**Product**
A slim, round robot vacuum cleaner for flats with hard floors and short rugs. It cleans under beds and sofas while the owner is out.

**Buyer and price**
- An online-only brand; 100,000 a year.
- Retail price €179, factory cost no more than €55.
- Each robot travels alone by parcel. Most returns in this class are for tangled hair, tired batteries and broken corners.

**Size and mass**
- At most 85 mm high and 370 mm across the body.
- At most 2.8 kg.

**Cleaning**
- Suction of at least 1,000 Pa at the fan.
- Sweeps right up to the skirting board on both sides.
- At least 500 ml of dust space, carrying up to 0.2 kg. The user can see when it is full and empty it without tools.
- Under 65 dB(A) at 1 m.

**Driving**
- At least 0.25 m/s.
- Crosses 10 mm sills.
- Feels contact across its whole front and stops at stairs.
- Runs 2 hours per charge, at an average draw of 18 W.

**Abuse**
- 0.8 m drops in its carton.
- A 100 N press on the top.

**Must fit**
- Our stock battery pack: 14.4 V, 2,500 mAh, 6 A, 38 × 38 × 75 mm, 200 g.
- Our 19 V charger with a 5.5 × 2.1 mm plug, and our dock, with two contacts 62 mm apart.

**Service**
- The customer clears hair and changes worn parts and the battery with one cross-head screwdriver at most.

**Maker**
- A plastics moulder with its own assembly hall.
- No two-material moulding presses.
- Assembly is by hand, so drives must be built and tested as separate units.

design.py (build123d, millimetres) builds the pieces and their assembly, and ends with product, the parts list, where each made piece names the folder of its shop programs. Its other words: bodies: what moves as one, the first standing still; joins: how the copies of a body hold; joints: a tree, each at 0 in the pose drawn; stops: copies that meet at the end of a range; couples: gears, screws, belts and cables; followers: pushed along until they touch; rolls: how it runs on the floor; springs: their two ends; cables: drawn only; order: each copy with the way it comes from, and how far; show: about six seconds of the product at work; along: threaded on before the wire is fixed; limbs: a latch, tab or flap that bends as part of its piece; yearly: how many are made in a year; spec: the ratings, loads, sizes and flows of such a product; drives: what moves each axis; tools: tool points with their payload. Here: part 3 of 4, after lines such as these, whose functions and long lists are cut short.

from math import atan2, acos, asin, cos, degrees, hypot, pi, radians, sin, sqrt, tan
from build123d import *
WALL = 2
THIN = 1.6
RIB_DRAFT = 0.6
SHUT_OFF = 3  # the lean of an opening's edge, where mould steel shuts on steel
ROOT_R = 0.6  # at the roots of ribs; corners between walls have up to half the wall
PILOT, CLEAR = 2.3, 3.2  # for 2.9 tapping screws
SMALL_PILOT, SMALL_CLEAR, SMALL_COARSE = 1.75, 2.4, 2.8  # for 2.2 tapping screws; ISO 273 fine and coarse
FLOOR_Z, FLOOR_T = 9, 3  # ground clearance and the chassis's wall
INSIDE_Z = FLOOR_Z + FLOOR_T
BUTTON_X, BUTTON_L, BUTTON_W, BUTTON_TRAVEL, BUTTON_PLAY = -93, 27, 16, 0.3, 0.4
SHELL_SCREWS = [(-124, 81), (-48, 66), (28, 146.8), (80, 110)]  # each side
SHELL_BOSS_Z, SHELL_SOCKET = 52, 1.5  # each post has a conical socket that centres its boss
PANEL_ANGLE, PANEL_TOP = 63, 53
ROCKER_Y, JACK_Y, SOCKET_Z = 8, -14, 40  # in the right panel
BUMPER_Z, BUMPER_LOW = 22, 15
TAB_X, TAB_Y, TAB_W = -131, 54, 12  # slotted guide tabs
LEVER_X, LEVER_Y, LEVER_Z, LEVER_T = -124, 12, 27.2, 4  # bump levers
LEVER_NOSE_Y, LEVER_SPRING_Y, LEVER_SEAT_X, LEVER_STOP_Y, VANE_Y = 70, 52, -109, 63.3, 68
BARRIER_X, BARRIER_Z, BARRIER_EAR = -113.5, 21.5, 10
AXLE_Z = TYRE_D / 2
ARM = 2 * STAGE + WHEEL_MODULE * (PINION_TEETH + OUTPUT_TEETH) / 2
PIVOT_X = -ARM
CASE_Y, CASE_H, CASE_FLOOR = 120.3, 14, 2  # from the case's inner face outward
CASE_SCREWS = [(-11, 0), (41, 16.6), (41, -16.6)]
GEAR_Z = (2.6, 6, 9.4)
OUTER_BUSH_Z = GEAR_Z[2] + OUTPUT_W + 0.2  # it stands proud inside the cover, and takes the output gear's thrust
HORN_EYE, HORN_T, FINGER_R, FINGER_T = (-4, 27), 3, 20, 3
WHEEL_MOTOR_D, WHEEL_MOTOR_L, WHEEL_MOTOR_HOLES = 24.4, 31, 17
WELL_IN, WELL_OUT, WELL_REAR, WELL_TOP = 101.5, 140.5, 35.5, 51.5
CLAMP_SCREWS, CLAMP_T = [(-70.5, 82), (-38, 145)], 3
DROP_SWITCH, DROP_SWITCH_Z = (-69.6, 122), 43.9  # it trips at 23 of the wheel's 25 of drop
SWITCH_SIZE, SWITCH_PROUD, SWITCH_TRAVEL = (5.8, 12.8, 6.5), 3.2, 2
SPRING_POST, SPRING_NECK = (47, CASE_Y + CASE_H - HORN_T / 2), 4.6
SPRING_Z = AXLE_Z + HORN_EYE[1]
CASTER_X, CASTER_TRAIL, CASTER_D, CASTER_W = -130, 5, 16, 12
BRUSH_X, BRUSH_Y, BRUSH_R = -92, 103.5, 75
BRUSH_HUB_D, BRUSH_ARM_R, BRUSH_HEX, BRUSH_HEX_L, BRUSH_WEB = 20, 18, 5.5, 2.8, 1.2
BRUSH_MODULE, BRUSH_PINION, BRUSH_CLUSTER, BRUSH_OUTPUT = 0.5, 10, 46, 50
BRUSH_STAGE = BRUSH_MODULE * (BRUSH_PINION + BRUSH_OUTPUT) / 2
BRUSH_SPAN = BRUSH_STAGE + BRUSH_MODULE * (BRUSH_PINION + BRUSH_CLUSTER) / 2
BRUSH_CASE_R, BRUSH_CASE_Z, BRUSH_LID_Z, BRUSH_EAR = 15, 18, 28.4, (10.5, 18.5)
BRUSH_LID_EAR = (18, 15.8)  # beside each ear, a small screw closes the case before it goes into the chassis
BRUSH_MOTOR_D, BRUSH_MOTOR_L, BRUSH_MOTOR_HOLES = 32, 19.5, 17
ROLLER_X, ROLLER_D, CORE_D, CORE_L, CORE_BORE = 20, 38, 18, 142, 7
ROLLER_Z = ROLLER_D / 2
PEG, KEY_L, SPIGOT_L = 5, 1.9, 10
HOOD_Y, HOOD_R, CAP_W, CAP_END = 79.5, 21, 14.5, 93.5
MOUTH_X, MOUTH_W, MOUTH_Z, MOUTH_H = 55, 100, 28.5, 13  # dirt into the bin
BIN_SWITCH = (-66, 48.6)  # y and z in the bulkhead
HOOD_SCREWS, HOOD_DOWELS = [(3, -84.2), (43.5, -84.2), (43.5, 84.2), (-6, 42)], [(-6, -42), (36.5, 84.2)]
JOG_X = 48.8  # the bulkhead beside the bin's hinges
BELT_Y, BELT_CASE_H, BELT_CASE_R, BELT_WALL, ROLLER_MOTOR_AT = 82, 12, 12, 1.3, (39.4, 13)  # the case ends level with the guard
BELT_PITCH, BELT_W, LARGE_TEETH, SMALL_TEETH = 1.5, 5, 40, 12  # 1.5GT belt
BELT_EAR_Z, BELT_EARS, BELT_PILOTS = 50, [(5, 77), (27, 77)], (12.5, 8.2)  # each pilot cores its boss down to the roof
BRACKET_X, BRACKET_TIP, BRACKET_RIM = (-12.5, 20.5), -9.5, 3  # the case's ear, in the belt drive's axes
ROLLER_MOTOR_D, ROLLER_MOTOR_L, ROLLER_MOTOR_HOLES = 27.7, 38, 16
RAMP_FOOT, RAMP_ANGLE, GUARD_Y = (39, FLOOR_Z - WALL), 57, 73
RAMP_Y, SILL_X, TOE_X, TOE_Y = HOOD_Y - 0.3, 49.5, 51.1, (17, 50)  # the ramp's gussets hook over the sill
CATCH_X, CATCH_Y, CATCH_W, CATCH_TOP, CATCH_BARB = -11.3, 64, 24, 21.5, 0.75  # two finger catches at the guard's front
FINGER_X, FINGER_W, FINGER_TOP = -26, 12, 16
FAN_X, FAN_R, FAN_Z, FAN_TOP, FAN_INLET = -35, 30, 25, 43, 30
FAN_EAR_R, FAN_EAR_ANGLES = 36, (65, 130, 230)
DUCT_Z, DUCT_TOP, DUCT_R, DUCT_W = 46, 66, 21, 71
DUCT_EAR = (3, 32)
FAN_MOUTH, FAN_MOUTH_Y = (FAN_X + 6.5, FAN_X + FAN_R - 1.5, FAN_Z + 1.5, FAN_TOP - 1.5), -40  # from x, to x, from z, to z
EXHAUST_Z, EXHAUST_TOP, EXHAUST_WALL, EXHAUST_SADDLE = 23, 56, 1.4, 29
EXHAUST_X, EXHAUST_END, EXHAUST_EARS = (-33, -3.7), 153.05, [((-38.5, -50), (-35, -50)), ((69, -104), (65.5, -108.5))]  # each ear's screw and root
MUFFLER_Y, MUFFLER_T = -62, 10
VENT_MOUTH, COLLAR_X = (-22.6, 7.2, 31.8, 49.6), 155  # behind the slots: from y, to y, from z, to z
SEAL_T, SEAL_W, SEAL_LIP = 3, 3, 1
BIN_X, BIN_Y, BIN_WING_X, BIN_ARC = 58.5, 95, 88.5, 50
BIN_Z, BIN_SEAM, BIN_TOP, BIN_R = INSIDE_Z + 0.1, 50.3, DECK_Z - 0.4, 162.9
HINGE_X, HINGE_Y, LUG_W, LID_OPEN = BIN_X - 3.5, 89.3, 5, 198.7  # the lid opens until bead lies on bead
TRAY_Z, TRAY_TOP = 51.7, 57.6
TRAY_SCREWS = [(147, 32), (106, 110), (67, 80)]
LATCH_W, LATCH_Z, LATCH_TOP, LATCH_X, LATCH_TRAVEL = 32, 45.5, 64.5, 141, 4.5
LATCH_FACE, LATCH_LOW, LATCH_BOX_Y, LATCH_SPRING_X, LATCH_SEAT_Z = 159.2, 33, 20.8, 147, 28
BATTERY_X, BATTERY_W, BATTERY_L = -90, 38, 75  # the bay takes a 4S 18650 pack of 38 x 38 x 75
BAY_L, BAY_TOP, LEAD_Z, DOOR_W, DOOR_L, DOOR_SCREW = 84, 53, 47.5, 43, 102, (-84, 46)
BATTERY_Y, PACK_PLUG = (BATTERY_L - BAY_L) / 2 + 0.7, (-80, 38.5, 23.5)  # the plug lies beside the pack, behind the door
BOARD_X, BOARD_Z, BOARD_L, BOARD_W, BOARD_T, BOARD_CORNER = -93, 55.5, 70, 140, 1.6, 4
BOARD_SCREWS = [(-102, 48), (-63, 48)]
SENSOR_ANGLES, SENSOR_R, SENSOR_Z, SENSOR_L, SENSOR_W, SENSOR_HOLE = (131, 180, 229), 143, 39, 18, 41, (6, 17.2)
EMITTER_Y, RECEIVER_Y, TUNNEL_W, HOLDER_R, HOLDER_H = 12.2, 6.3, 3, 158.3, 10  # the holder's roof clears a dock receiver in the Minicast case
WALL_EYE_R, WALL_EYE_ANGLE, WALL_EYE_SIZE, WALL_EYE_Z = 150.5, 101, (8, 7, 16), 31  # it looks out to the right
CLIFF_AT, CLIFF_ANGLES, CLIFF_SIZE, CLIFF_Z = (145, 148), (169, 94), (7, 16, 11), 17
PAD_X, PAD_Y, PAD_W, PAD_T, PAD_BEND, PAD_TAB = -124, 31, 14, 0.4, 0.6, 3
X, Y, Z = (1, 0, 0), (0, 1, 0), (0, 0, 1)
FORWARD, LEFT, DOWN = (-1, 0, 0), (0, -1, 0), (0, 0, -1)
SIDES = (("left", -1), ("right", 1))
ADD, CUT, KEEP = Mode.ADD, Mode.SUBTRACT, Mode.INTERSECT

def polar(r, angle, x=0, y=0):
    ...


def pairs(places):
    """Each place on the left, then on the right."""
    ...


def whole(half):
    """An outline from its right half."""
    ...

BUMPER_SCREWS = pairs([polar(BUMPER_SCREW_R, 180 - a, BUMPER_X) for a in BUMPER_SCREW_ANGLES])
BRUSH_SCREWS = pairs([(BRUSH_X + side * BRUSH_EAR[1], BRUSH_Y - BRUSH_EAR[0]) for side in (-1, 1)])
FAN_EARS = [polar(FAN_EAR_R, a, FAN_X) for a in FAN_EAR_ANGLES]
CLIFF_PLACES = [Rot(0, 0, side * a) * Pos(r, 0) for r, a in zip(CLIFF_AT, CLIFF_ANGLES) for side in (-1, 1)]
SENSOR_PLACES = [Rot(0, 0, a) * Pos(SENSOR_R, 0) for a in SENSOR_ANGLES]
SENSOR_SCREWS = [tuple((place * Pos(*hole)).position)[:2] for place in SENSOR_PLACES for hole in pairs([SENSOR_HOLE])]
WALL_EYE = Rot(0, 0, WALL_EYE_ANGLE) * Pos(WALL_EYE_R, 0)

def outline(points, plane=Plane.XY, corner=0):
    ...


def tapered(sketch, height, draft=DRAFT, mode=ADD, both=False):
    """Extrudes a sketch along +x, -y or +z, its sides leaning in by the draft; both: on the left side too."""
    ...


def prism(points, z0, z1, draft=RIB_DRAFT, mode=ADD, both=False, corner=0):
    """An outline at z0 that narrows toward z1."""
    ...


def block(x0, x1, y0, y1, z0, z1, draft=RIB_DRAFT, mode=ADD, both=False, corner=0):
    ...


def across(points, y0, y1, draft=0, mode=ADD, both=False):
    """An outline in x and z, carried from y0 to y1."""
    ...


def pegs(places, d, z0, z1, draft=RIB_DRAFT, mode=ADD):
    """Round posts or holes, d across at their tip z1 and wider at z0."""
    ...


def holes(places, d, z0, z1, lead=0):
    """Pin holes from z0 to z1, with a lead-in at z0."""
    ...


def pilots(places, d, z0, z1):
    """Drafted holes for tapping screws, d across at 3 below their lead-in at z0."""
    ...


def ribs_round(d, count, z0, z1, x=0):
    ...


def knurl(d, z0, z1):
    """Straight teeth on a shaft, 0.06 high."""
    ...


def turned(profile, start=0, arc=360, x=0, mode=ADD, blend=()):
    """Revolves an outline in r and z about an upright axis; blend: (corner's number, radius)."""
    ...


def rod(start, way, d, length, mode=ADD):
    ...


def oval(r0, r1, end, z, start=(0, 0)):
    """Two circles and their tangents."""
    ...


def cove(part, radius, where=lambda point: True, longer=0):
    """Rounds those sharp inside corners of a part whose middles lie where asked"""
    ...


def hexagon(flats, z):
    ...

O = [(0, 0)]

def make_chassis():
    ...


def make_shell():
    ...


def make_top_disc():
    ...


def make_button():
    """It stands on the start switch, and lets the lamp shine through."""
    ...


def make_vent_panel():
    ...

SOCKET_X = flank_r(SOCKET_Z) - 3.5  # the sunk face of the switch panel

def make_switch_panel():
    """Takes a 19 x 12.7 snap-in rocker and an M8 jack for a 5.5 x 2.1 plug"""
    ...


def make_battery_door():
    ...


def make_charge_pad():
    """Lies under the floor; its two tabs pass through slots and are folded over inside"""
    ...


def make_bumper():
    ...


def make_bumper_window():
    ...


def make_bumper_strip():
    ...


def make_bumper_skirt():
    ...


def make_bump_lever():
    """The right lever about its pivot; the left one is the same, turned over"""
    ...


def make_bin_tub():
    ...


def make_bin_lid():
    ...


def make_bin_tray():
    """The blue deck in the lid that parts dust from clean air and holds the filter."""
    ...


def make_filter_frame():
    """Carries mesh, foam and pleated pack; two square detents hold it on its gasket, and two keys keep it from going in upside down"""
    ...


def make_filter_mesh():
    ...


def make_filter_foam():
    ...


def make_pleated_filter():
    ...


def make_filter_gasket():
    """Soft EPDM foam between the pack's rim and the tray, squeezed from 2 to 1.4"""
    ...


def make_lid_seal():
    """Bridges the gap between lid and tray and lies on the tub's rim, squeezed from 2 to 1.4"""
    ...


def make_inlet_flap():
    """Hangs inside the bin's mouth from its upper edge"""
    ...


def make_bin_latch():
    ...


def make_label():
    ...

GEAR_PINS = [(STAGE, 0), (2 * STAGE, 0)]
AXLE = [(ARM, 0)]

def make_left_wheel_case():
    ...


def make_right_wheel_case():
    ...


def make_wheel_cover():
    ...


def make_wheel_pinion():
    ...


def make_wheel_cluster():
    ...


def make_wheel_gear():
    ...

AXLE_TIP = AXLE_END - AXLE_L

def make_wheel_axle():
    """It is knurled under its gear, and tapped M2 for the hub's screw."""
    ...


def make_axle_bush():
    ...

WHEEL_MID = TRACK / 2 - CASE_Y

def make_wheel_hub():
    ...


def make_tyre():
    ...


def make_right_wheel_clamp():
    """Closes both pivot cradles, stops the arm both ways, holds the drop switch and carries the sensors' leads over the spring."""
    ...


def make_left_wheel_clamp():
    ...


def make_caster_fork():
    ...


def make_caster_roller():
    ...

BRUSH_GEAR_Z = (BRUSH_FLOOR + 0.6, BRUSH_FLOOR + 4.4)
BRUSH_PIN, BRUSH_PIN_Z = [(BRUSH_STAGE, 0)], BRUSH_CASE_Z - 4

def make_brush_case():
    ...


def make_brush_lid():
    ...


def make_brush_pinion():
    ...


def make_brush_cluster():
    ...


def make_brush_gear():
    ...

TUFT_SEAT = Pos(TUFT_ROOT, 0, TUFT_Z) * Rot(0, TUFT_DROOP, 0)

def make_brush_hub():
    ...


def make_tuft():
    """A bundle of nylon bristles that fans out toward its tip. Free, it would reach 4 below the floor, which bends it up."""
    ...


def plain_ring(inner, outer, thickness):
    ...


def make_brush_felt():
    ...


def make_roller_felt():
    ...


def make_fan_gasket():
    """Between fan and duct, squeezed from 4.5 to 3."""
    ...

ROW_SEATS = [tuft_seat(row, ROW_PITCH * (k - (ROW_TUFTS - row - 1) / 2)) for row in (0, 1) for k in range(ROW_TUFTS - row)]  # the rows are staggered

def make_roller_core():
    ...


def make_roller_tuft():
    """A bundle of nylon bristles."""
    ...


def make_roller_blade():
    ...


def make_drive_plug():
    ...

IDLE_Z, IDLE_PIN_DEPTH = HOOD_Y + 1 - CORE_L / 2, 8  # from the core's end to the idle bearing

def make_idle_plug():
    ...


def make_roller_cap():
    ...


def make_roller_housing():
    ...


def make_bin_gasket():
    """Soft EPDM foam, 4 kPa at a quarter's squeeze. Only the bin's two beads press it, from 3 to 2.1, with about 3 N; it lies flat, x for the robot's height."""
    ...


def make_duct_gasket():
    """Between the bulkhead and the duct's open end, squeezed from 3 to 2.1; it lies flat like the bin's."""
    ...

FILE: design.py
GUARD_Z, RAMP_END, RAMP_RUN = FLOOR_Z - WALL, MOUTH_X - WALL - 0.5, 1 / tan(radians(RAMP_ANGLE))
CATCH_ROOT, CATCH_FACE = -4.3, CATCH_X + 0.2
CATCH_LOOP = [(CATCH_ROOT - 1.3, GUARD_Z), (CATCH_ROOT - 1.45, CATCH_TOP - 1.1), (CATCH_FACE + 2.6, CATCH_TOP - 1.1), (CATCH_FACE + 1.15, INSIDE_Z), (CATCH_FACE + 1.05, GUARD_Z)]


def ramp_z(x):
    return GUARD_Z + (x - RAMP_FOOT[0]) / RAMP_RUN


def ramp_sides(mode=ADD):
    block(-10, MOUTH_X + 5, -RAMP_Y, RAMP_Y, GUARD_Z, MOUTH_Z, SHUT_OFF, mode)


def catch_sides(mode=ADD):
    block(-20, 0, CATCH_Y - CATCH_W / 2, CATCH_Y + CATCH_W / 2, GUARD_Z, CATCH_TOP + 1, SHUT_OFF, mode, True)


def make_roller_guard():
    low, foot, cap, heel = GUARD_Z, RAMP_FOOT[0], CAP_W / 2, SILL_X - 0.2
    with BuildPart() as guard:
        # Frame under the floor
        with BuildSketch(Plane.XY.offset(FLOOR_Z)):
            add(outline(whole([(-3, HOOD_Y + 1.5), (heel, HOOD_Y + 1.5), (heel, RAMP_Y - 1), (foot + 1.5, RAMP_Y - 1), (foot + 1.5, GUARD_Y), (2.4, GUARD_Y)])))
            with Locations((ROLLER_X, BELT_Y - 5.3)):  # round the belt case's bearing
                Rectangle(18, 10, align=(Align.CENTER, Align.MIN), mode=CUT)
            with Locations((ROLLER_X, -HOOD_Y)):
                Rectangle(CAP_W + 4, CAP_END + 1.5 - HOOD_Y, align=(Align.CENTER, Align.MAX))
            with Locations(pairs([(CATCH_ROOT + 0.5, CATCH_Y)])):
                Rectangle(2.6, CATCH_W - 0.4)
        extrude(amount=-WALL)
        # Ramp up to the mouth, from wall to wall, on gussets whose toes lie on the sill
        with BuildPart():
            across([(foot + 1, low), (heel - 0.1, low), (heel, INSIDE_Z + 0.1), (TOE_X, INSIDE_Z + 0.1), (TOE_X + 0.2, ramp_z(TOE_X - 0.8))], -HOOD_Y, HOOD_Y)
            with BuildPart(mode=KEEP):
                for y0, y1 in [*[(y - 0.9, y + 0.9) for y in TOE_Y], (RAMP_Y - 2.5, HOOD_Y + 1)]:
                    block(foot - 1, MOUTH_X, y0, y1, MOUTH_Z, low - 1, both=True)
            across([(foot, low), (foot + 1.9, low), (RAMP_END, ramp_z(RAMP_END - 1.9)), (RAMP_END, ramp_z(RAMP_END))], -HOOD_Y, HOOD_Y)
            ramp_sides(KEEP)
        cove(guard.part, 0.5, lambda p: p.X > foot + 3 and p.Z > INSIDE_Z + 1, 10)
        # A rib along the front, and cheeks; the left one carries the saddle and stop for the roller's cap
        block(-0.5, 1, -RAMP_Y + 0.2, RAMP_Y - 0.2, FLOOR_Z - 1, INSIDE_Z + 1)
        cove(guard.part, 0.5, lambda p: p.X < 2, 10)
        with BuildPart():
            block(0, heel - 3, -RAMP_Y + 0.1, -RAMP_Y + 1.8, FLOOR_Z - 1, ROLLER_Z - 4.5)
            block(ROLLER_X + BELT_CASE_R + 0.5, heel - 3, RAMP_Y - 1.8, RAMP_Y - 0.1, FLOOR_Z - 1, ROLLER_Z - 4.5)
            across([(foot + 1, low), (MOUTH_X, low), (MOUTH_X, ramp_z(MOUTH_X - 1))], -HOOD_Y, HOOD_Y, mode=CUT)
            ramp_sides(KEEP)
        cove(guard.part, 0.4, lambda p: abs(p.Z - FLOOR_Z) < 0.1 and GUARD_Y < abs(p.Y) < RAMP_Y - 1, 20)
        for x in (ROLLER_X - 3.5, ROLLER_X + 3.5):
            block(x - 0.8, x + 0.8, -HOOD_Y - 8, -RAMP_Y + 1, FLOOR_Z - 1, ROLLER_Z - cap - 0.1)
        block(ROLLER_X - 4, ROLLER_X + 4, -HOOD_Y - 9.4, -HOOD_Y - 7.6, FLOOR_Z - 1, ROLLER_Z + 2)
        # Two hairpin catches with square barbs; a finger presses each back with 6 N and pulls at its lip
        face, barb = CATCH_FACE, CATCH_X - CATCH_BARB
        hairpin = [(face + 0.1, low), (face, INSIDE_Z + 0.05), (face + 1.7, CATCH_TOP), (CATCH_ROOT - 0.2, CATCH_TOP), (CATCH_ROOT, low), *CATCH_LOOP]
        with BuildPart():
            across(hairpin, -HOOD_Y, HOOD_Y)
            catch_sides(KEEP)
        cove(guard.part, ROOT_R, lambda p: p.X < 0 and p.Z > CATCH_TOP - 2)
        cove(guard.part, 0.4, lambda p: p.X < CATCH_ROOT + 0.1, 20)
        for way in (-1, 1):
            across([(face + 0.5, INSIDE_Z + 0.05), (barb, INSIDE_Z + 0.05), (barb, INSIDE_Z + 0.6), (face + 1.1, INSIDE_Z + 5)],
                   CATCH_Y + way * (FINGER_W / 2 + 2), CATCH_Y + way * (CATCH_W / 2 - 0.6), both=True)
        across([(face - 1.3, low), (face + 0.5, low), (face + 0.5, INSIDE_Z + 0.05), (face, INSIDE_Z + 0.05), (face - 0.1, low + 1.4), (face - 1.3, low + 1.2)],
               CATCH_Y - FINGER_W / 2 + 0.5, CATCH_Y + FINGER_W / 2 - 0.5, both=True)
    return guard.part


def make_scraper():
    with BuildPart() as scraper:
        block(-7.3, 8, -GUARD_Y + 0.5, GUARD_Y - 0.5, 0, 1, 0, corner=1)
    return scraper.part


# Belt drive: x forward from the roller's axis, y up, z outward from the motor's face

BELT_WAY = degrees(atan2(ROLLER_MOTOR_AT[1], ROLLER_MOTOR_AT[0]))
BELT_SCREWS = [polar(11.4, BELT_WAY + a, *polar(24, BELT_WAY)) for a in (90, -90)]
ROLLER_MOTOR_SCREWS = [polar(ROLLER_MOTOR_HOLES / 2, BELT_WAY + a, *ROLLER_MOTOR_AT) for a in (90, -90)]
BELT_Z = 3.7


def pulley_r(count):
    return count * BELT_PITCH / 2 / pi - 0.23


def belt_outline(inset, z):
    return oval(BELT_CASE_R - inset, 15.4 - inset, ROLLER_MOTOR_AT, z)


def make_belt_case():
    ear, (rear, front) = BELT_EAR_Z - ROLLER_Z, BRACKET_X
    edge = [(rear, ear + 1), (rear, 12), (-10, 5)]
    with BuildPart() as case:
        tapered(belt_outline(0, BELT_CASE_H), -BELT_CASE_H)
        # The bracket carries the motor and its torque: a web on each side boxes it in, and a rim stiffens the ear
        prism([*edge, (front, 5), (front, ear + 1)], BELT_CASE_H, BELT_CASE_H - WALL)
        block(rear, front, ear - 0.17, ear + WALL + 0.17, BELT_CASE_H, BRACKET_TIP)
        prism([*edge, *[(x + THIN, y) for x, y in reversed(edge)]], BELT_CASE_H, 0)
        block(front - THIN, front, 5, ear + 1, BELT_CASE_H, 0)
        for x in (rear, front - THIN):
            block(x, x + THIN, ear + 1, ear + WALL + BRACKET_RIM, BELT_CASE_H, BRACKET_TIP)
        cove(case.part, THIN / 2, longer=5)
        tapered(belt_outline(BELT_WALL, BELT_CASE_H), WALL - BELT_CASE_H, mode=CUT)
        pegs(BELT_SCREWS, 4.8, 1, BELT_CASE_H)
        pilots(BELT_SCREWS, SMALL_PILOT, BELT_CASE_H, WALL)
        pegs(O, 23, 1, -5)
        pegs(O, 18.98, WALL, -3.5, mode=CUT)  # seat of the 6800 bearing
        ribs_round(19, 8, -3.8, 1)
        holes(O, 16.6, 0, -5)
        for d, place in ((10.1, ROLLER_MOTOR_AT), *[(2.7, screw) for screw in ROLLER_MOTOR_SCREWS]):  # slots, to set the belt's tension
            tapered(oval(d / 2, d / 2, polar(0.5, BELT_WAY, *place), 0, polar(-0.5, BELT_WAY, *place)), WALL, 0, CUT)
        for x, y in BELT_EARS:
            rod((ROLLER_X - x, ear - 1, y - BELT_Y), (0, 1, 0), CLEAR, 4, CUT)
    return case.part


def make_belt_cover():
    with BuildPart() as cover:
        tapered(belt_outline(0, BELT_CASE_H), THIN)
        pegs(O, 8, BELT_CASE_H + 1, BELT_CASE_H - 1.8)
        holes(O, 5.2, BELT_CASE_H - 1.8, BELT_CASE_H, 0.3)
        holes(BELT_SCREWS, SMALL_CLEAR, BELT_CASE_H, BELT_CASE_H + THIN)
    return cover.part


def toothed(count, z):
    with BuildSketch(Plane.XY.offset(z)) as sketch:
        Circle(pulley_r(count))
        with PolarLocations(pulley_r(count) - 0.1, count):
            Circle(0.45, mode=CUT)
    return sketch.sketch


def make_roller_pulley():
    top = BELT_Z + BELT_W + 0.5
    with BuildPart() as pulley:
        extrude(toothed(LARGE_TEETH, BELT_Z - 0.3), top - BELT_Z + 0.3)
        turned([(0, -5.5), (4.7, -5.5), (5.02, -5.1), (5.02, 1.5), (6.2, 1.5), (6.3, 2.4), (10, 2.4), (10, BELT_Z - 0.3), (0, BELT_Z - 0.3)])
        knurl(10.1, -4.5, 1.8)
        turned([(2.6, top), (2.7, 4.6), (6.8, 4.6), (7, top)], mode=CUT)
        pegs(O, 5, 4, BELT_CASE_H - 0.2)
        block(-PEG / 2 - 0.12, PEG / 2 + 0.12, -PEG / 2 - 0.12, PEG / 2 + 0.12, -5.5, 2.4, mode=CUT, corner=0.7)
        pegs(O, 2.2, BELT_CASE_H, 4.6, mode=CUT)
    return pulley.part


def make_motor_pulley():
    top = BELT_Z + BELT_W + 0.3
    with BuildPart() as pulley:
        extrude(toothed(SMALL_TEETH, BELT_Z - 0.5), top - BELT_Z + 0.5)
        pegs(O, 8, top, top + 1, 0)
        holes(O, 2.28, BELT_Z - 0.5, top + 1)
    return pulley.part


def make_belt():
    band = lambda more: oval(pulley_r(LARGE_TEETH) + more, pulley_r(SMALL_TEETH) + more, ROLLER_MOTOR_AT, BELT_Z)
    with BuildPart() as belt:
        extrude(band(0.7), BELT_W)
        extrude(band(0.02), BELT_W, mode=CUT)
    return belt.part


# Air ducts from the bin to the fan, and from the fan to the vent

DUCT_END = MOUTH_X - 4.7


def duct_outline(inset, z, end=DUCT_END):
    r, half = DUCT_R - inset, DUCT_W / 2 - inset
    a = polar(r, 100, FAN_X)
    with BuildSketch(Plane.XY.offset(z)) as sketch:
        with BuildLine():
            ThreePointArc(a, (FAN_X - r, 0), (a[0], -a[1]))
            Polyline((a[0], -a[1]), (44, -half), (end, -half), (end, half), (44, half), a)
        make_face()
    return sketch.sketch


def make_duct():
    with BuildPart() as duct:
        tapered(duct_outline(0, DUCT_TOP, DUCT_END + 0.5), DUCT_Z - DUCT_TOP)
        for x, y in pairs([DUCT_EAR]):
            tapered(oval(4.8, 4.8, (x, y), DUCT_TOP, (x, y * 0.75)), DUCT_Z - DUCT_TOP, RIB_DRAFT)
        tapered(duct_outline(THIN, DUCT_TOP, 60), DUCT_Z + THIN - DUCT_TOP, mode=CUT)
        cove(duct.part, THIN / 2)
        holes([(FAN_X, 0)], FAN_INLET, DUCT_Z + THIN, DUCT_Z)
        pegs(pairs([DUCT_EAR]), 6.2, DUCT_TOP, DUCT_Z + WALL, mode=CUT)
        holes(pairs([DUCT_EAR]), CLEAR, DUCT_Z + WALL, DUCT_Z)
    return duct.part

def make_duct_lid():
    with BuildPart() as lid:
        tapered(duct_outline(0, DUCT_TOP, DUCT_END + 0.5), THIN)
        tapered(duct_outline(THIN + 0.15, DUCT_TOP), -1.2)  # tongue that locates the weld
        tapered(duct_outline(THIN + 1.4, DUCT_TOP - 1.2, 60), 1.2, mode=CUT)
    return lid.part


def on_vent(x, y):
    """A place in the vent panel's frame."""
    return polar(y, 90 - PANEL_ANGLE, *polar(x, -PANEL_ANGLE))


def exhaust_outline(inset, z):
    """From the fan's mouth along the roller's end, between wheel well and bin bay, round the spring's post, to the vent."""
    (front, rear), mouth, hood, well = EXHAUST_X, FAN_MOUTH_Y - 1.9, -HOOD_Y - 2.5, 2.5 - WELL_IN
    y0, y1 = VENT_MOUTH[0] - 3.2, VENT_MOUTH[1] + 3.8
    corners = [(front, mouth), (rear, mouth), (rear, hood), (JOG_X, hood), (JOG_X, well), (72, -118), on_vent(146, y1), on_vent(EXHAUST_END, y1), on_vent(EXHAUST_END, y0),
               on_vent(146, y0), (53, -137), (53, -126), (WELL_REAR + 2.5, -104), (WELL_REAR + 2.5, well), (-22, well), (front, -85)]
    with BuildSketch(Plane.XY.offset(z)) as sketch:
        add(outline(corners))
        if inset:
            offset(amount=-inset, kind=Kind.INTERSECTION)
    return sketch.sketch


def saddle(more, mode=ADD):
    """The exhaust's floor rises over the roller's end cap."""
    half, top = CAP_W / 2 + 2.5 + more, EXHAUST_SADDLE + more
    across([(ROLLER_X - half - 2, EXHAUST_Z - 1), (ROLLER_X + half + 2, EXHAUST_Z - 1), (ROLLER_X + half, top), (ROLLER_X - half, top)], -WELL_IN, -HOOD_Y, mode=mode)


def exhaust_inlet(mode=ADD):
    x0, x1, z0, z1 = FAN_MOUTH
    block(x0, x1, FAN_MOUTH_Y - 5, FAN_MOUTH_Y, z0, z1, 0, mode)


def exhaust_outlet(mode=ADD):
    y0, y1, z0, z1 = VENT_MOUTH
    ends = [on_vent(EXHAUST_END - 0.3, y) for y in (y0, y1)]
    prism([*[(x, y + 2) for x, y in ends], *[(x, y - 2) for x, y in reversed(ends)]], z0, z1, 0, mode)


def make_exhaust_duct():
    with BuildPart() as duct:
        tapered(exhaust_outline(0, EXHAUST_TOP), EXHAUST_Z - EXHAUST_TOP, RIB_DRAFT)
        chamfer(duct.edges().group_by(Axis.Z)[0], 0.9)  # leads it past its gaskets
        saddle(0, CUT)
        for screw, root in EXHAUST_EARS:
            tapered(oval(4.5, 4.5, screw, EXHAUST_TOP, root), -WALL)
            holes([screw], SPRING_NECK + 0.3, EXHAUST_TOP - WALL, EXHAUST_TOP, 0.5)
        with BuildPart(mode=CUT):
            tapered(exhaust_outline(EXHAUST_WALL, EXHAUST_TOP), EXHAUST_Z + EXHAUST_WALL - EXHAUST_TOP, RIB_DRAFT)
            saddle(EXHAUST_WALL, CUT)
        cove(duct.part, EXHAUST_WALL / 2, lambda p: EXHAUST_Z + 1 < p.Z < EXHAUST_TOP - WALL - 1, 5)
        exhaust_inlet(CUT)
        exhaust_outlet(CUT)
    return duct.part


def make_exhaust_lid():
    with BuildPart() as lid:
        tapered(exhaust_outline(0, EXHAUST_TOP), THIN)
        tapered(exhaust_outline(EXHAUST_WALL + 0.15, EXHAUST_TOP), -1.2)  # tongue that locates the weld
        tapered(exhaust_outline(EXHAUST_WALL + 1.3, EXHAUST_TOP - 1.2), 1.2, mode=CUT)
    return lid.part


def make_exhaust_foam():
    """Open-celled; it fills the duct from wall to wall and muffles the fan."""
    half = (EXHAUST_X[1] - EXHAUST_X[0]) / 2 - EXHAUST_WALL
    with BuildPart() as foam:
        block(-half, half, 0, EXHAUST_TOP - EXHAUST_Z - EXHAUST_WALL, -MUFFLER_T / 2, MUFFLER_T / 2, 0, corner=1)
    return foam.part


def frame_gasket(u0, u1, v0, v1):
    """Foam round an opening, squeezed from 3 to 2.1."""
    with BuildPart() as gasket:
        block(u0 - SEAL_W, u1 + SEAL_W, v0 - SEAL_W, v1 + SEAL_W, 0, SEAL_T, 0, corner=1)
        block(u0 + SEAL_LIP, u1 - SEAL_LIP, v0 + SEAL_LIP, v1 - SEAL_LIP, 0, SEAL_T, 0, CUT, corner=1)
    return gasket.part


def make_exhaust_gasket():
    return frame_gasket(*FAN_MOUTH)


def make_vent_gasket():
    return frame_gasket(*VENT_MOUTH)


# Boards


def make_main_board():
    with BuildPart() as board:
        block(-BOARD_L / 2, BOARD_L / 2, -BOARD_W / 2, BOARD_W / 2, 0, BOARD_T, 0, corner=BOARD_CORNER)
        holes([(x - BOARD_X, y) for x, y in pairs(BOARD_SCREWS)], CLEAR, 0, BOARD_T)
    return board.part


def make_sensor_board():
    with BuildPart() as board:
        block(-SENSOR_L / 2, SENSOR_L / 2, -SENSOR_W / 2, SENSOR_W / 2, 0, BOARD_T, 0, corner=1)
        holes(pairs([SENSOR_HOLE]), SMALL_CLEAR, 0, BOARD_T)
    return board.part


def holder_outline():
    edge, half = SENSOR_L / 2 + 0.4, EMITTER_Y + TUNNEL_W / 2 + 1.4
    with BuildSketch() as sketch:
        add(outline(whole([(0, EMITTER_Y + 1), (edge, EMITTER_Y + 1), (edge, half), (SENSOR_L, half)])))
        with Locations(Pos(-SENSOR_R, 0) * Rot(0, 0, 180)):
            Circle(HOLDER_R, mode=KEEP)
    return sketch.sketch


def make_sensor_holder():
    """A black hood over a sensor board: each emitter and receiver looks down its own tunnel, so that the window throws nothing back."""
    edge, roof, wall = SENSOR_L / 2 + 0.2, HOLDER_H - 1.2, (EMITTER_Y + RECEIVER_Y) / 2
    with BuildPart() as holder:
        tapered(holder_outline(), HOLDER_H, SHUT_OFF)
        block(-1, edge, 0.5 - wall, wall - 0.5, 0, roof, mode=CUT)
        block(-1, edge, wall + 0.5, SENSOR_W / 2, 0, roof, mode=CUT, both=True)
        tapered(oval(2.6, 2.6, SENSOR_HOLE, 0, (edge + 2, EMITTER_Y + 3.6)), WALL, both=True)
        block(edge - 1, 20, -TUNNEL_W, TUNNEL_W, 0, roof, mode=CUT)
        for y in (EMITTER_Y, RECEIVER_Y):
            block(edge - 1, 20, y - TUNNEL_W / 2, y + TUNNEL_W / 2, 0, roof, mode=CUT, both=True)
        holes(pairs([SENSOR_HOLE]), SMALL_CLEAR, 0, WALL)
    return holder.part



WHEEL_SPRING = (0.9, 7, 71, 78, SPRING_POST[0] - SPRING_NECK / 2 - (PIVOT_X + HORN_EYE[0] + 4))
WHEEL_SPRING_TENSION = 4  # newtons, wound in
LEVER_SPRING = (0.35, 4.8, 7, 18, LEVER_SEAT_X - LEVER_X - 1.5)
LATCH_SPRING = (0.6, 7.4, 7, 22, LATCH_Z + 0.1 - LATCH_SEAT_Z)


def coil(wire, outer, coils, free, fitted):
    return plain_ring(outer - 2 * wire, outer, fitted)


def make_wheel_spring():
    return coil(*WHEEL_SPRING)


def make_lever_spring():
    return coil(*LEVER_SPRING)


def make_latch_spring():
    return coil(*LATCH_SPRING)


# Bought parts, to their catalogue sizes


def pan_screw(d, length, head, height, point):
    """A cross-recessed pan head screw, its head on z = 0."""
    with BuildPart() as screw:
        turned([(0, -length), (max(d / 2 - point / 2, 0.25), -length), (d / 2, point - length), (d / 2, 0), (head / 2, 0), (head / 2, height * 0.5), (head * 0.32, height), (0, height)])
        with PolarLocations(0, 2, 0, 180):
            block(-d / 2, d / 2, -d / 8, d / 8, height, height * 0.4, 0, CUT)
    return screw.part


def tapping_screw(d, length):
    return pan_screw(d, length, round(1.9 * d, 1), round(0.83 * d, 1), 0.8 * d)


def make_flush_screw():
    with BuildPart() as screw:
        turned([(0, -9.5), (0.3, -9.5), (1.45, -7.2), (1.45, -1.6), (2.75, -0.3), (2.75, 0), (0, 0)])
        with PolarLocations(0, 2, 0, 180):
            block(-1.4, 1.4, -0.35, 0.35, 0, -1.2, 0, CUT)
    return screw.part


def make_flange_screw():
    with BuildPart() as screw:
        add(pan_screw(2.9, 8, 5.5, 2.6, 2))
        pegs(O, 9, 0, 0.7, 0)
    return screw.part


def knurled_pin(d, length, grip):
    """The knurl at its foot bites into the moulding, whatever the hole shrinks to."""
    with BuildPart() as pin:
        pegs(O, d, 0, length, 0)
        chamfer(pin.edges().filter_by(GeomType.CIRCLE), d / 10)
        knurl(d, 0.4, 0.4 + grip)
    return pin.part


def motor_can(d, length, boss, boss_h, shaft, spacing, thread):
    """A brushed motor's can, its face on z = 0, with a groove round its end cap."""
    turned([(0, 0), (d / 2, 0), (d / 2, -length), (0, -length)], blend=[(1, 0.7)])
    pegs(O, boss, 0, boss_h, 0)
    holes(O, shaft + 0.06, boss_h, -length)
    holes(O, d * 0.72, -4, 4 - length)
    holes(pairs([(0, spacing / 2)]), thread, 0, -3.5)
    turned([(d / 2 - 0.3, 2.5 - length), (d, 2.5 - length), (d, 3 - length), (d / 2 - 0.3, 3 - length)], mode=CUT)


def armature(d, length):
    pegs(O, d * 0.72 - 0.8, -4.4, 4.4 - length, 0)


def make_wheel_motor():
    with BuildPart() as motor:
        motor_can(WHEEL_MOTOR_D, WHEEL_MOTOR_L, 6.5, 1.6, 2, WHEEL_MOTOR_HOLES, 3)
        # Encoder board on the motor's tags, with two Hall sensors and a socket
        block(-1, 1, 8, 8.5, -WHEEL_MOTOR_L, -WHEEL_MOTOR_L - 1.5, 0, both=True)
        pegs(O, 23, -WHEEL_MOTOR_L - 1.5, -WHEEL_MOTOR_L - 2.7, 0)
        block(-2, 2, 7.2, 8.8, -WHEEL_MOTOR_L - 2.7, -WHEEL_MOTOR_L - 6, 0, both=True)
        block(6.8, 10.2, -5, 5, -WHEEL_MOTOR_L - 2.7, -WHEEL_MOTOR_L - 7.5, 0)
        holes(O, 3, -WHEEL_MOTOR_L - 1, -WHEEL_MOTOR_L - 3)
    return motor.part


def make_wheel_rotor():
    with BuildPart() as rotor:
        pegs(O, 2, GEAR_Z[0] + 3.3, -WHEEL_MOTOR_L - 6, 0)
        knurl(2, GEAR_Z[0], GEAR_Z[0] + 3)
        armature(WHEEL_MOTOR_D, WHEEL_MOTOR_L)
        pegs(O, 12, -WHEEL_MOTOR_L - 3.2, -WHEEL_MOTOR_L - 6, 0)  # magnet disc
    return rotor.part


def make_brush_motor():
    with BuildPart() as motor:
        motor_can(BRUSH_MOTOR_D, BRUSH_MOTOR_L, 6.3, 1.5, 2, BRUSH_MOTOR_HOLES, 2)
        block(9, 12, 3, 3.5, -BRUSH_MOTOR_L, -BRUSH_MOTOR_L - 2, 0, both=True)
    return motor.part


def make_brush_rotor():
    with BuildPart() as rotor:
        pegs(O, 2, 6.6, -BRUSH_MOTOR_L, 0)
        armature(BRUSH_MOTOR_D, BRUSH_MOTOR_L)
    return rotor.part


def make_roller_motor():
    with BuildPart() as motor:
        motor_can(ROLLER_MOTOR_D, ROLLER_MOTOR_L, 10, 2, 2.3, ROLLER_MOTOR_HOLES, 2.5)
        block(-1.4, 1.4, 10, 10.5, -ROLLER_MOTOR_L, -ROLLER_MOTOR_L - 3.5, 0, both=True)
    return motor.part


def make_roller_rotor():
    with BuildPart() as rotor:
        pegs(O, 2.3, 10, -ROLLER_MOTOR_L, 0)
        knurl(2.3, BELT_Z, BELT_Z + BELT_W)
        armature(ROLLER_MOTOR_D, ROLLER_MOTOR_L)
    return rotor.part


def make_fan_housing():
    """Scroll of a centrifugal blower with its brushless motor underneath; it blows toward -y."""
    ears = [polar(FAN_EAR_R, a) for a in FAN_EAR_ANGLES]
    with BuildPart() as fan:
        pegs(O, 2 * FAN_R, FAN_Z, FAN_TOP, 0)
        block(5, FAN_R, FAN_MOUTH_Y, 0, FAN_Z, FAN_TOP, 0)
        pegs(O, 28, FAN_Z, FAN_Z - 11, 0)
        for a, ear in zip(FAN_EAR_ANGLES, ears):
            tapered(oval(6, 6, ear, FAN_Z, polar(FAN_R - 4, a)), 2, 0)
        holes(ears, 7.6, FAN_Z, FAN_Z + 2)
        holes(O, 2 * FAN_R - 3, FAN_Z + 1.5, FAN_TOP - 1.5)
        block(6.5, FAN_R - 1.5, FAN_MOUTH_Y - 1, 0, FAN_Z + 1.5, FAN_TOP - 1.5, 0, CUT)
        holes(O, FAN_INLET - 2, FAN_TOP, FAN_TOP - 2)
        holes(O, 3.06, FAN_Z + 2, FAN_Z - 10)
    return fan.part


def make_fan_impeller():
    low, top = FAN_Z + 2.5, FAN_TOP - 2.5
    with BuildPart() as impeller:
        turned([(0, FAN_Z - 9.8), (1.5, FAN_Z - 9.8), (1.5, low), (24, low), (24, low + 1), (8, low + 1), (3, low + 7), (0, low + 7)])
        with PolarLocations(0, 9):
            prism([(12, 0), (17, 8.2), (18.2, 15), (17.4, 15.4), (16.1, 8.6), (11.3, 0.5)], low + 0.5, top - 0.5, 0)
        turned([(14, top - 1), (24, top - 1), (24, top), (14, top)])
    return impeller.part


def make_grommet():
    with BuildPart() as grommet:
        turned([(2.7, -2), (5.2, -2), (5.2, 0), (3.8, 0), (3.8, 2), (5.2, 2), (5.2, 4), (2.7, 4)])
    return grommet.part


def make_battery():
    """Four 18650 cells and their protection board in a sleeve."""
    with BuildPart() as pack:
        with BuildSketch(Plane.XZ):
            RectangleRounded(BATTERY_W, BATTERY_W, 9.3)
        extrude(amount=BATTERY_L / 2, both=True)
    return pack.part


def make_pack_plug():
    """Plug and socket, mated, standing upright."""
    with BuildPart() as pair:
        block(-4.9, 4.9, -2, 2, 0, 8, 0)
        block(-5.5, 5.5, -2.9, 2.9, 4, 18, 0)
    return pair.part


def make_cliff_sensor():
    w, l, h = CLIFF_SIZE
    with BuildPart() as sensor:
        block(-w / 2 - 0.02, w / 2 + 0.02, -l / 2 - 0.02, l / 2 + 0.02, 0, h - 3, 0)
        block(-2, 2, -5, 5, h - 3, h, 0)
        pegs(pairs([(0, 3.6)]), 4, 0, -2.5, 0)
    return sensor.part


def make_wall_sensor():
    l, w, h = WALL_EYE_SIZE
    with BuildPart() as sensor:
        block(-l / 2 + 0.05, l / 2 - 0.05, -w / 2 - 0.02, w / 2 + 0.02, 0, h, 0)
        for z in (6, 13):
            rod((0, 0, z), X, 4, l / 2 + 1.5)
    return sensor.part


def make_light_barrier():
    with BuildPart() as barrier:
        block(-3, 3, -6.5, BARRIER_EAR + 3, 0, 2, 0, corner=1)
        block(-3, 3, 2.5, 6.5, 2, 10.5, 0, both=True)
        holes([(0, BARRIER_EAR)], SMALL_CLEAR, 0, 2)
    return barrier.part


def make_microswitch():
    w, l, h = SWITCH_SIZE
    with BuildPart() as switch:
        block(-w / 2, w / 2, -l / 2, l / 2, 0, h, 0)
        block(-0.65, 0.65, 2.15, 5.05, 0, 4.5, 0, CUT)
        with GridLocations(0, 5.08, 1, 3):
            block(-0.2, 0.2, -0.45, 0.45, h, h + 3, 0)
    return switch.part


def make_microswitch_plunger():
    with BuildPart() as plunger:
        block(-0.6, 0.6, 2.2, 5, -SWITCH_PROUD, 1.4, 0)
    return plunger.part


def make_tact_switch():
    with BuildPart() as switch:
        block(-3, 3, -3, 3, 0, 3.5, 0)
        holes(O, 3.6, 3.5, 2 - BUTTON_TRAVEL)
    return switch.part


def make_tact_plunger():
    with BuildPart() as plunger:
        pegs(O, 3.5, 2, 5, 0)
    return plunger.part


def make_rocker_switch():
    with BuildPart() as switch:
        block(-9.5, 9.5, -6.35, 6.35, 0, -11, 0)
        block(-10.5, 10.5, -7.5, 7.5, 0, 2, 0)
        across([(-8.3, 2), (8.3, 2), (8.3, 5), (0, 3.2), (-8.3, 3)], -5, 5)
        for way in (-1, 1):  # sprung wings behind the panel
            across([(way * 9.4, -THIN - 0.05), (way * 10.2, -THIN - 0.05), (way * 9.4, -8)], -3, 3)
        with GridLocations(7, 0, 2, 1):
            block(-0.4, 0.4, -2.4, 2.4, -11, -17, 0)
    return switch.part


def make_jack():
    with BuildPart() as jack:
        turned([(0, -13), (3.25, -13), (3.25, -8), (4, -8), (4, 0), (5, 0), (5, 2), (2.85, 2), (2.85, -7), (1, -7), (1, 0), (0, 0)])
    return jack.part


def make_jack_nut():
    with BuildPart() as nut:
        tapered(hexagon(11, 0), 2, 0)
        holes(O, 8, 0, 2)
    return nut.part


# Places; where there are two, the left one comes first

OVER = Rot(180, 0, 0)


def at(origin, x_dir, z_dir):
    return Plane(origin, x_dir=x_dir, z_dir=z_dir).location


def from_above(places, z, frame=Pos()):
    return [frame * Pos(x, y, z) for x, y in places]


def from_below(places, z, frame=Pos()):
    return [frame * Pos(x, y, z) * OVER for x, y in places]


ARMS = [at((PIVOT_X, side * CASE_Y, AXLE_Z), X, (0, side, 0)) for _, side in SIDES]
BRUSH_DRIVES = [Pos(BRUSH_X, side * BRUSH_Y) * Rot(0, 0, -90 * side) for _, side in SIDES]
BRUSH_TURN = 2 * 360 / BRUSH_OUTPUT
BRUSHES = [drive * Rot(0, 0, side * BRUSH_TURN) for drive, (_, side) in zip(BRUSH_DRIVES, SIDES)]
BRUSH_MOTORS = [drive * Pos(BRUSH_SPAN, 0, BRUSH_LID_Z + THIN) * OVER for drive in BRUSH_DRIVES]
ROLLER = at((ROLLER_X, 0, ROLLER_Z), FORWARD, Y)
BELT_DRIVE = ROLLER * Pos(0, 0, BELT_Y)
ROLLER_MOTOR = BELT_DRIVE * Pos(*ROLLER_MOTOR_AT) * Rot(0, 0, BELT_WAY)
IDLE_END = at((ROLLER_X, -CORE_L / 2, ROLLER_Z), X, LEFT)
LEVERS = [Pos(LEVER_X, -LEVER_Y, LEVER_Z + LEVER_T / 2) * OVER, Pos(LEVER_X, LEVER_Y, LEVER_Z + LEVER_T / 2)]
LEVER_SPRING_Z = LEVER_Z + LEVER_T / 2
PANELS = [Rot(0, 0, side * PANEL_ANGLE) for _, side in SIDES]
SOCKET = lambda y, depth=0: PANELS[1] * at((SOCKET_X - depth, y, SOCKET_Z), Y, X)
CASTER_AXLE = (CASTER_X + CASTER_TRAIL, 0, CASTER_D / 2)
HORN_X = PIVOT_X + HORN_EYE[0] + 4
BIN_SWITCH_X = BIN_X - SWITCH_PROUD + SWITCH_TRAVEL
BULKHEAD = Pos(MOUTH_X - 2.8, 0, INSIDE_Z) * Rot(0, RIB_DRAFT, 0) * at((0, 0, -INSIDE_Z), Z, FORWARD)
WHEEL_SWITCHES = [Pos(DROP_SWITCH[0], side * DROP_SWITCH[1], DROP_SWITCH_Z) * Rot(0, 0, 90 - 90 * side) for _, side in SIDES]
BIN_SENSE = at((BIN_SWITCH_X, *BIN_SWITCH), Z, FORWARD)
FLAP_TOP = MOUTH_Z + MOUTH_H + 5
FLAP_X = BIN_X + WALL + (BIN_SEAM - FLAP_TOP) * tan(radians(RIB_DRAFT)) + 0.02
RAMP = at((RAMP_FOOT[0], 0, RAMP_FOOT[1]), (cos(radians(RAMP_ANGLE)), 0, sin(radians(RAMP_ANGLE))), (-sin(radians(RAMP_ANGLE)), 0, cos(radians(RAMP_ANGLE))))

if __name__ == "__main__":
    screw, long_screw, small_screw, flange_screw = tapping_screw(2.9, 9.5), tapping_screw(2.9, 16), tapping_screw(2.2, 6.5), make_flange_screw()
    cluster, bush, gear_pin, tuft = make_wheel_cluster(), make_axle_bush(), knurled_pin(2, 16, 1.6), make_tuft()
    cover, wheel_motor, wheel_rotor, wheel_pinion = make_wheel_cover(), make_wheel_motor(), make_wheel_rotor(), make_wheel_pinion()
    wheel_gear, axle, hub, tyre = make_wheel_gear(), make_wheel_axle(), make_wheel_hub(), make_tyre()
    brush_case, brush_lid, brush_cluster, brush_gear = make_brush_case(), make_brush_lid(), make_brush_cluster(), make_brush_gear()
    brush_motor, brush_rotor, brush_pinion, brush_hub = make_brush_motor(), make_brush_rotor(), make_brush_pinion(), make_brush_hub()
    bristles, blade, lever, pad, switch = make_roller_tuft(), make_roller_blade(), make_bump_lever(), make_charge_pad(), make_microswitch()
    assembly = Compound(children=[
        Location() * make_chassis(),  # Chassis-1
        Location() * make_shell(),  # Shell-1
        *[p * long_screw for p in from_below(pairs(SHELL_SCREWS), SHELL_BOSS_Z - 2.5)],  # Shell screw
        Location() * make_top_disc(),  # Top disc-1
        Location() * make_button(),  # Button-1
        PANELS[0] * make_vent_panel(),  # Vent panel-1
        PANELS[0] * at((COLLAR_X - SEAL_T, 0, 0), Y, X) * make_vent_gasket(),  # Vent gasket-1
        PANELS[1] * make_switch_panel(),  # Switch panel-1
        SOCKET(ROCKER_Y) * make_rocker_switch(),  # Main switch-1
        SOCKET(JACK_Y) * make_jack(),  # Charging jack-1
        SOCKET(JACK_Y, THIN + 2) * make_jack_nut(),  # Jack nut-1
        Pos(BATTERY_X, BATTERY_Y, INSIDE_Z + BATTERY_W / 2 + 0.9) * make_battery(),  # Battery-1
        Pos(*PACK_PLUG) * make_pack_plug(),  # Battery plug-1
        Location() * make_battery_door(),  # Battery door-1
        *[p * make_flush_screw() for p in from_below(pairs([DOOR_SCREW]), FLOOR_Z)],  # Door screw
        *[Pos(PAD_X, side * PAD_Y) * pad for _, side in SIDES],  # Charge pad
        *[p * Pos(0, 0, CLIFF_Z) * make_cliff_sensor() for p in CLIFF_PLACES],  # Drop sensor
        WALL_EYE * Pos(0, 0, WALL_EYE_Z) * make_wall_sensor(),  # Wall sensor-1
        Pos(BOARD_X, 0, BOARD_Z) * make_main_board(),  # Main board-1
        *[p * screw for p in from_above(pairs(BOARD_SCREWS), BOARD_Z + BOARD_T)],  # Board screw
        Pos(BUTTON_X, 0, BOARD_Z + BOARD_T) * make_tact_switch(),  # Start switch-1
        Pos(BUTTON_X, 0, BOARD_Z + BOARD_T) * make_tact_plunger(),  # Start switch plunger-1
        *[p * Pos(0, 0, SENSOR_Z) * make_sensor_board() for p in SENSOR_PLACES],  # Sensor board
        *[p * Pos(0, 0, SENSOR_Z + BOARD_T) * make_sensor_holder() for p in SENSOR_PLACES],  # Sensor holder
        *[p * tapping_screw(2.2, 9.5) for p in from_above(SENSOR_SCREWS, SENSOR_Z + BOARD_T + WALL)],  # Sensor screw
        Location() * make_bumper(),  # Bumper-1
        Location() * make_bumper_window(),  # Bumper window-1
        Location() * make_bumper_strip(),  # Bumper strip-1
        Location() * make_bumper_skirt(),  # Bumper skirt-1
        *[p * small_screw for p in from_below(BUMPER_SCREWS, BUMPER_Z - WALL)],  # Bumper screw
        *[p * flange_screw for p in from_above(pairs([(TAB_X, TAB_Y)]), BUMPER_Z + 0.2)],  # Tab screw
        *[p * lever for p in LEVERS],  # Bump lever
        *[p * flange_screw for p in from_above(pairs([(LEVER_X, LEVER_Y)]), LEVER_Z + LEVER_T + 0.2)],  # Lever screw
        *[at((LEVER_X + 1.5, side * LEVER_SPRING_Y, LEVER_SPRING_Z), Y, X) * make_lever_spring() for _, side in SIDES],  # Lever spring
        *[Pos(BARRIER_X, side * VANE_Y, BARRIER_Z) * Rot(0, 0, 90 - 90 * side) * make_light_barrier() for _, side in SIDES],  # Light barrier
        *[p * small_screw for p in from_above(pairs([(BARRIER_X, VANE_Y + BARRIER_EAR)]), BARRIER_Z + 2)],  # Barrier screw
        ARMS[0] * make_left_wheel_case(),  # Left wheel case-1
        ARMS[1] * make_right_wheel_case(),  # Right wheel case-1
        *[arm * cover for arm in ARMS],  # Wheel cover
        *[p * small_screw for arm in ARMS for p in from_above(CASE_SCREWS, CASE_H + THIN, arm)],  # Wheel cover screw
        *[arm * wheel_motor for arm in ARMS],  # Wheel motor
        *[arm * wheel_rotor for arm in ARMS],  # Wheel rotor
        *[p * pan_screw(3, 5, 5.6, 2.4, 0.4) for arm in ARMS for p in from_above(pairs([(0, WHEEL_MOTOR_HOLES / 2)]), CASE_FLOOR, arm)],  # Wheel motor screw
        *[arm * Pos(0, 0, GEAR_Z[0] - 0.3) * wheel_pinion for arm in ARMS],  # Wheel pinion
        *[p * gear_pin for arm in ARMS for p in from_above(GEAR_PINS, 0, arm)],  # Wheel gear pin
        *[arm * Pos(*pin, z) * cluster for arm in ARMS for pin, z in zip(GEAR_PINS, GEAR_Z)],  # Wheel cluster
        *[arm * Pos(ARM, 0) * wheel_gear for arm in ARMS],  # Wheel gear
        *[arm * Pos(ARM, 0) * axle for arm in ARMS],  # Wheel axle
        *[arm * Pos(ARM, 0, z) * bush for arm in ARMS for z in (1.2, OUTER_BUSH_Z)],  # Axle bush
        *[arm * Pos(ARM, 0, WHEEL_MID) * hub for arm in ARMS],  # Wheel hub
        *[p * pan_screw(2, 5, 4, 1.6, 0.3) for arm in ARMS for p in from_below(AXLE, AXLE_TIP - WALL, arm)],  # Hub screw
        *[arm * Pos(ARM, 0, WHEEL_MID) * tyre for arm in ARMS],  # Tyre
        Location() * make_left_wheel_clamp(),  # Left wheel clamp-1
        Location() * make_right_wheel_clamp(),  # Right wheel clamp-1
        *[p * screw for p in from_above(pairs(CLAMP_SCREWS), WELL_TOP + CLAMP_T)],  # Clamp screw
        *[p * switch for p in WHEEL_SWITCHES],  # Wheel switch
        *[p * make_microswitch_plunger() for p in WHEEL_SWITCHES],  # Wheel switch plunger
        *[at((HORN_X, side * SPRING_POST[1], SPRING_Z), Y, X) * make_wheel_spring() for _, side in SIDES],  # Wheel spring
        *[p * flange_screw for p in from_above(pairs([SPRING_POST]), SPRING_Z + 0.6)],  # Spring screw
        Pos(CASTER_X, 0) * make_caster_fork(),  # Caster fork-1
        at(CASTER_AXLE, X, Y) * make_caster_roller(),  # Caster roller-1
        at(CASTER_AXLE, X, LEFT) * Pos(0, 0, -14) * knurled_pin(2, 28, 7),  # Caster pin-1
        *[drive * brush_case for drive in BRUSH_DRIVES],  # Brush case
        *[drive * brush_lid for drive in BRUSH_DRIVES],  # Brush lid
        *[p * screw for p in from_above(BRUSH_SCREWS, BRUSH_LID_Z + THIN)],  # Brush case screw
        *[p * small_screw for drive in BRUSH_DRIVES for p in from_above(pairs([BRUSH_LID_EAR]), BRUSH_LID_Z + THIN, drive)],  # Brush lid screw
        *[p * brush_motor for p in BRUSH_MOTORS],  # Brush motor
        *[p * brush_rotor for p in BRUSH_MOTORS],  # Brush rotor
        *[p * pan_screw(2, 4, 4, 1.6, 0.3) for motor in BRUSH_MOTORS for p in from_above(pairs([(0, BRUSH_MOTOR_HOLES / 2)]), THIN, motor)],  # Brush motor screw
        *[drive * Pos(BRUSH_SPAN, 0, BRUSH_GEAR_Z[1] - 0.4) * brush_pinion for drive in BRUSH_DRIVES],  # Brush pinion
        *[drive * Pos(BRUSH_STAGE, 0, BRUSH_PIN_Z) * knurled_pin(2, 14, 4) for drive in BRUSH_DRIVES],  # Brush gear pin
        *[drive * Pos(BRUSH_STAGE, 0) * brush_cluster for drive in BRUSH_DRIVES],  # Brush cluster
        *[p * brush_gear for p in BRUSHES],  # Brush gear
        *[p * Pos(0, 0, FLOOR_Z - 0.7) * make_brush_felt() for p in BRUSHES],  # Brush felt
        *[p * brush_hub for p in BRUSHES],  # Brush hub
        *[p * Rot(0, 0, 120 * k) * TUFT_SEAT * tuft for p in BRUSHES for k in range(3)],  # Tuft
        *[p * Pos(0, 0, FLOOR_Z - 0.7 - BRUSH_HEX_L - BRUSH_WEB) * OVER * small_screw for p in BRUSHES],  # Brush screw
        Location() * make_roller_housing(),  # Roller housing-1
        *[p * make_flush_screw() for p in from_below(HOOD_SCREWS, FLOOR_Z)],  # Housing screw
        at((MOUTH_X, 0, 0), Z, X) * make_bin_gasket(),  # Bin gasket-1
        BULKHEAD * make_duct_gasket(),  # Duct gasket-1
        BIN_SENSE * switch,  # Bin switch-1
        BIN_SENSE * Pos(0, 0, SWITCH_TRAVEL) * make_microswitch_plunger(),  # Bin switch plunger-1
        BELT_DRIVE * make_belt_case(),  # Belt case-1
        BELT_DRIVE * make_belt_cover(),  # Belt cover-1
        *[p * small_screw for p in from_above(BELT_SCREWS, BELT_CASE_H + THIN, BELT_DRIVE)],  # Belt cover screw
        *[p * screw for p in from_above(BELT_EARS, BELT_EAR_Z + WALL)],  # Belt case screw
        ROLLER_MOTOR * make_roller_motor(),  # Roller motor-1
        ROLLER_MOTOR * make_roller_rotor(),  # Roller rotor-1
        *[p * pan_screw(2.5, 5, 5, 2.1, 0.3) for p in from_above(ROLLER_MOTOR_SCREWS, WALL, BELT_DRIVE)],  # Roller motor screw
        ROLLER_MOTOR * make_motor_pulley(),  # Motor pulley-1
        BELT_DRIVE * make_roller_pulley(),  # Roller pulley-1
        BELT_DRIVE * make_belt(),  # Belt-1
        BELT_DRIVE * Pos(0, 0, -3.5) * plain_ring(13.3, 19, 5),  # Drive bearing outer-1
        BELT_DRIVE * Pos(0, 0, -3.5) * plain_ring(10, 12.9, 5),  # Drive bearing inner-1
        BELT_DRIVE * Pos(0, 0, -8) * make_roller_felt(),  # Roller felt-1
        ROLLER * make_roller_core(),  # Roller core-1
        *[ROLLER * seat * Rot(0, 90, 0) * bristles for seat in ROW_SEATS],  # Roller tuft
        *[ROLLER * Rot(0, 0, a) * blade for a in (0, 180)],  # Roller blade
        ROLLER * Pos(0, 0, CORE_L / 2) * make_drive_plug(),  # Drive plug-1
        IDLE_END * make_idle_plug(),  # Idle plug-1
        IDLE_END * Pos(0, 0, IDLE_Z - IDLE_PIN_DEPTH) * knurled_pin(3, 12, 5),  # Idle pin-1
        IDLE_END * Pos(0, 0, IDLE_Z) * plain_ring(5.7, 10, 4),  # Idle bearing outer-1
        IDLE_END * Pos(0, 0, IDLE_Z) * plain_ring(3, 5.2, 4),  # Idle bearing inner-1
        IDLE_END * Pos(0, 0, IDLE_Z - 0.5) * make_roller_cap(),  # Roller cap-1
        Location() * make_roller_guard(),  # Roller guard-1
        RAMP * Pos(0, 0, 0.02) * make_scraper(),  # Scraper-1
        Pos(FAN_X, 0) * make_fan_housing(),  # Fan-1
        Pos(FAN_X, 0) * make_fan_impeller(),  # Fan impeller-1
        *[p * make_grommet() for p in from_above(FAN_EARS, FAN_Z)],  # Fan grommet
        *[p * flange_screw for p in from_above(FAN_EARS, FAN_Z + 3.6)],  # Fan screw

        Pos(FAN_X, 0, FAN_TOP) * make_fan_gasket(),  # Fan gasket-1
        at((0, FAN_MOUTH_Y, 0), X, LEFT) * make_exhaust_gasket(),  # Exhaust gasket-1
        Location() * make_exhaust_duct(),  # Exhaust duct-1
        at((sum(EXHAUST_X) / 2, MUFFLER_Y, EXHAUST_Z + EXHAUST_WALL), X, LEFT) * make_exhaust_foam(),  # Exhaust foam-1
        Location() * make_exhaust_lid(),  # Exhaust lid-1
        *[p * flange_screw for p in from_above([screw_at for screw_at, _ in EXHAUST_EARS], EXHAUST_TOP)],  # Exhaust screw
        Location() * make_duct(),  # Duct-1
        Location() * make_duct_lid(),  # Duct lid-1
        *[p * screw for p in from_above(pairs([DUCT_EAR]), DUCT_Z + WALL)],  # Duct screw
        Location() * make_bin_tub(),  # Bin tub-1
        Location() * make_bin_lid(),  # Bin lid-1
        *[at((HINGE_X, side * (HINGE_Y + LUG_W), BIN_SEAM), X, (0, -side, 0)) * knurled_pin(2, 10, 4) for _, side in SIDES],  # Lid pin
        Location() * make_bin_tray(),  # Bin tray-1
        *[p * small_screw for p in from_below(pairs(TRAY_SCREWS), TRAY_TOP - THIN)],  # Tray screw
        Location() * make_lid_seal(),  # Lid seal-1
        Location() * make_filter_frame(),  # Filter frame-1
        Location() * make_filter_mesh(),  # Filter mesh-1
        Location() * make_filter_foam(),  # Filter foam-1
        Location() * make_pleated_filter(),  # Pleated filter-1
        Location() * make_filter_gasket(),  # Filter gasket-1
        Pos(FLAP_X, 0, FLAP_TOP) * Rot(0, -RIB_DRAFT, 0) * at((0, 0, 0), Z, X) * make_inlet_flap(),  # Inlet flap-1
        Location() * make_bin_latch(),  # Bin latch-1
        Pos(LATCH_SPRING_X, 0, LATCH_SEAT_Z) * make_latch_spring(),  # Latch spring-1
        Pos(LATCH_SPRING_X, 0, LATCH_SEAT_Z - WALL) * OVER * flange_screw,  # Latch screw-1
        Location() * make_label(),  # Label-1
    ])


def made(name, material, finish, **more):
    return {name: {"folder": name.lower().replace(" ", "_"), "material": material, "finish": finish, **more}}


def bought(what, *names, **more):
    return {name: {"bought": what, **more} for name in names}


def tapped(d, pitch, spacing):
    return [{"male": False, "d": d, "pitch": pitch, "from": [0, y, 0], "to": [0, y, -3.5]} for y in (-spacing / 2, spacing / 2)]


def copies(name, *numbers):
    return [f"{name}-{n}" for n in numbers]


def every(name, count):
    return copies(name, *range(1, count + 1))


def share(name, n, each):
    """The copies that belong to side n."""
    return copies(name, *range((n - 1) * each + 1, n * each + 1))


def put(names, way=None, travel=30, **more):
    return {"put": [names] if isinstance(names, str) else names, **({"from": way, "travel": travel} if way else {}), **more}


def group(name, *steps):
    return {"group": name, "steps": list(steps)}


def hinge(name, on, point, axis, **more):
    return {"name": name, "type": "hinge", "on": on, "moves": name, "at": point, "axis": axis, **more}


def slide(name, on, point, axis, travel, **more):
    return {"name": name, "type": "slide", "on": on, "moves": name, "at": point, "axis": axis, "range": [0, travel], **more}


WHITE, BLACK, SMOKED, NATURAL, GREY = "#f4f4f4 plastic", "#161616 plastic", "#3a4256 clear plastic", "#e8e6dc plastic", "#4a4c50 plastic"
POM = "acetal (POM)"
WHEEL_MOTOR = "brushed DC motor RC-370 12 V 2 W 5300 rpm with knurled shaft and Hall encoder"
BRUSH_MOTOR = "brushed DC motor RF-500 12 V 0.8 W 3500 rpm"
ROLLER_MOTOR_NAME = "brushed DC motor RS-385 12 V 6 W 4200 rpm with knurled shaft"
BLOWER = "brushless DC fan motor with impeller, scroll and driver, 14.4 V 8 W 15000 rpm 1200 Pa"
MICROSWITCH = "long-stroke microswitch 12.8 x 5.8 x 6.5, 3 mm stroke, trips at 1 mm, 30 V 0.1 A"
TACT = "tact switch 6 x 6 x 5, 12 V 50 mA"

pieces = {
    **made("Chassis", "PC-ABS", BLACK), **made("Shell", "ABS", WHITE), **made("Top disc", "ABS", WHITE), **made("Button", "PC", "#85868a plastic"),
    **made("Vent panel", "ABS", "#0a0a0a plastic"), **made("Switch panel", "ABS", "#0a0a0a plastic"), **made("Battery door", "ABS", BLACK),
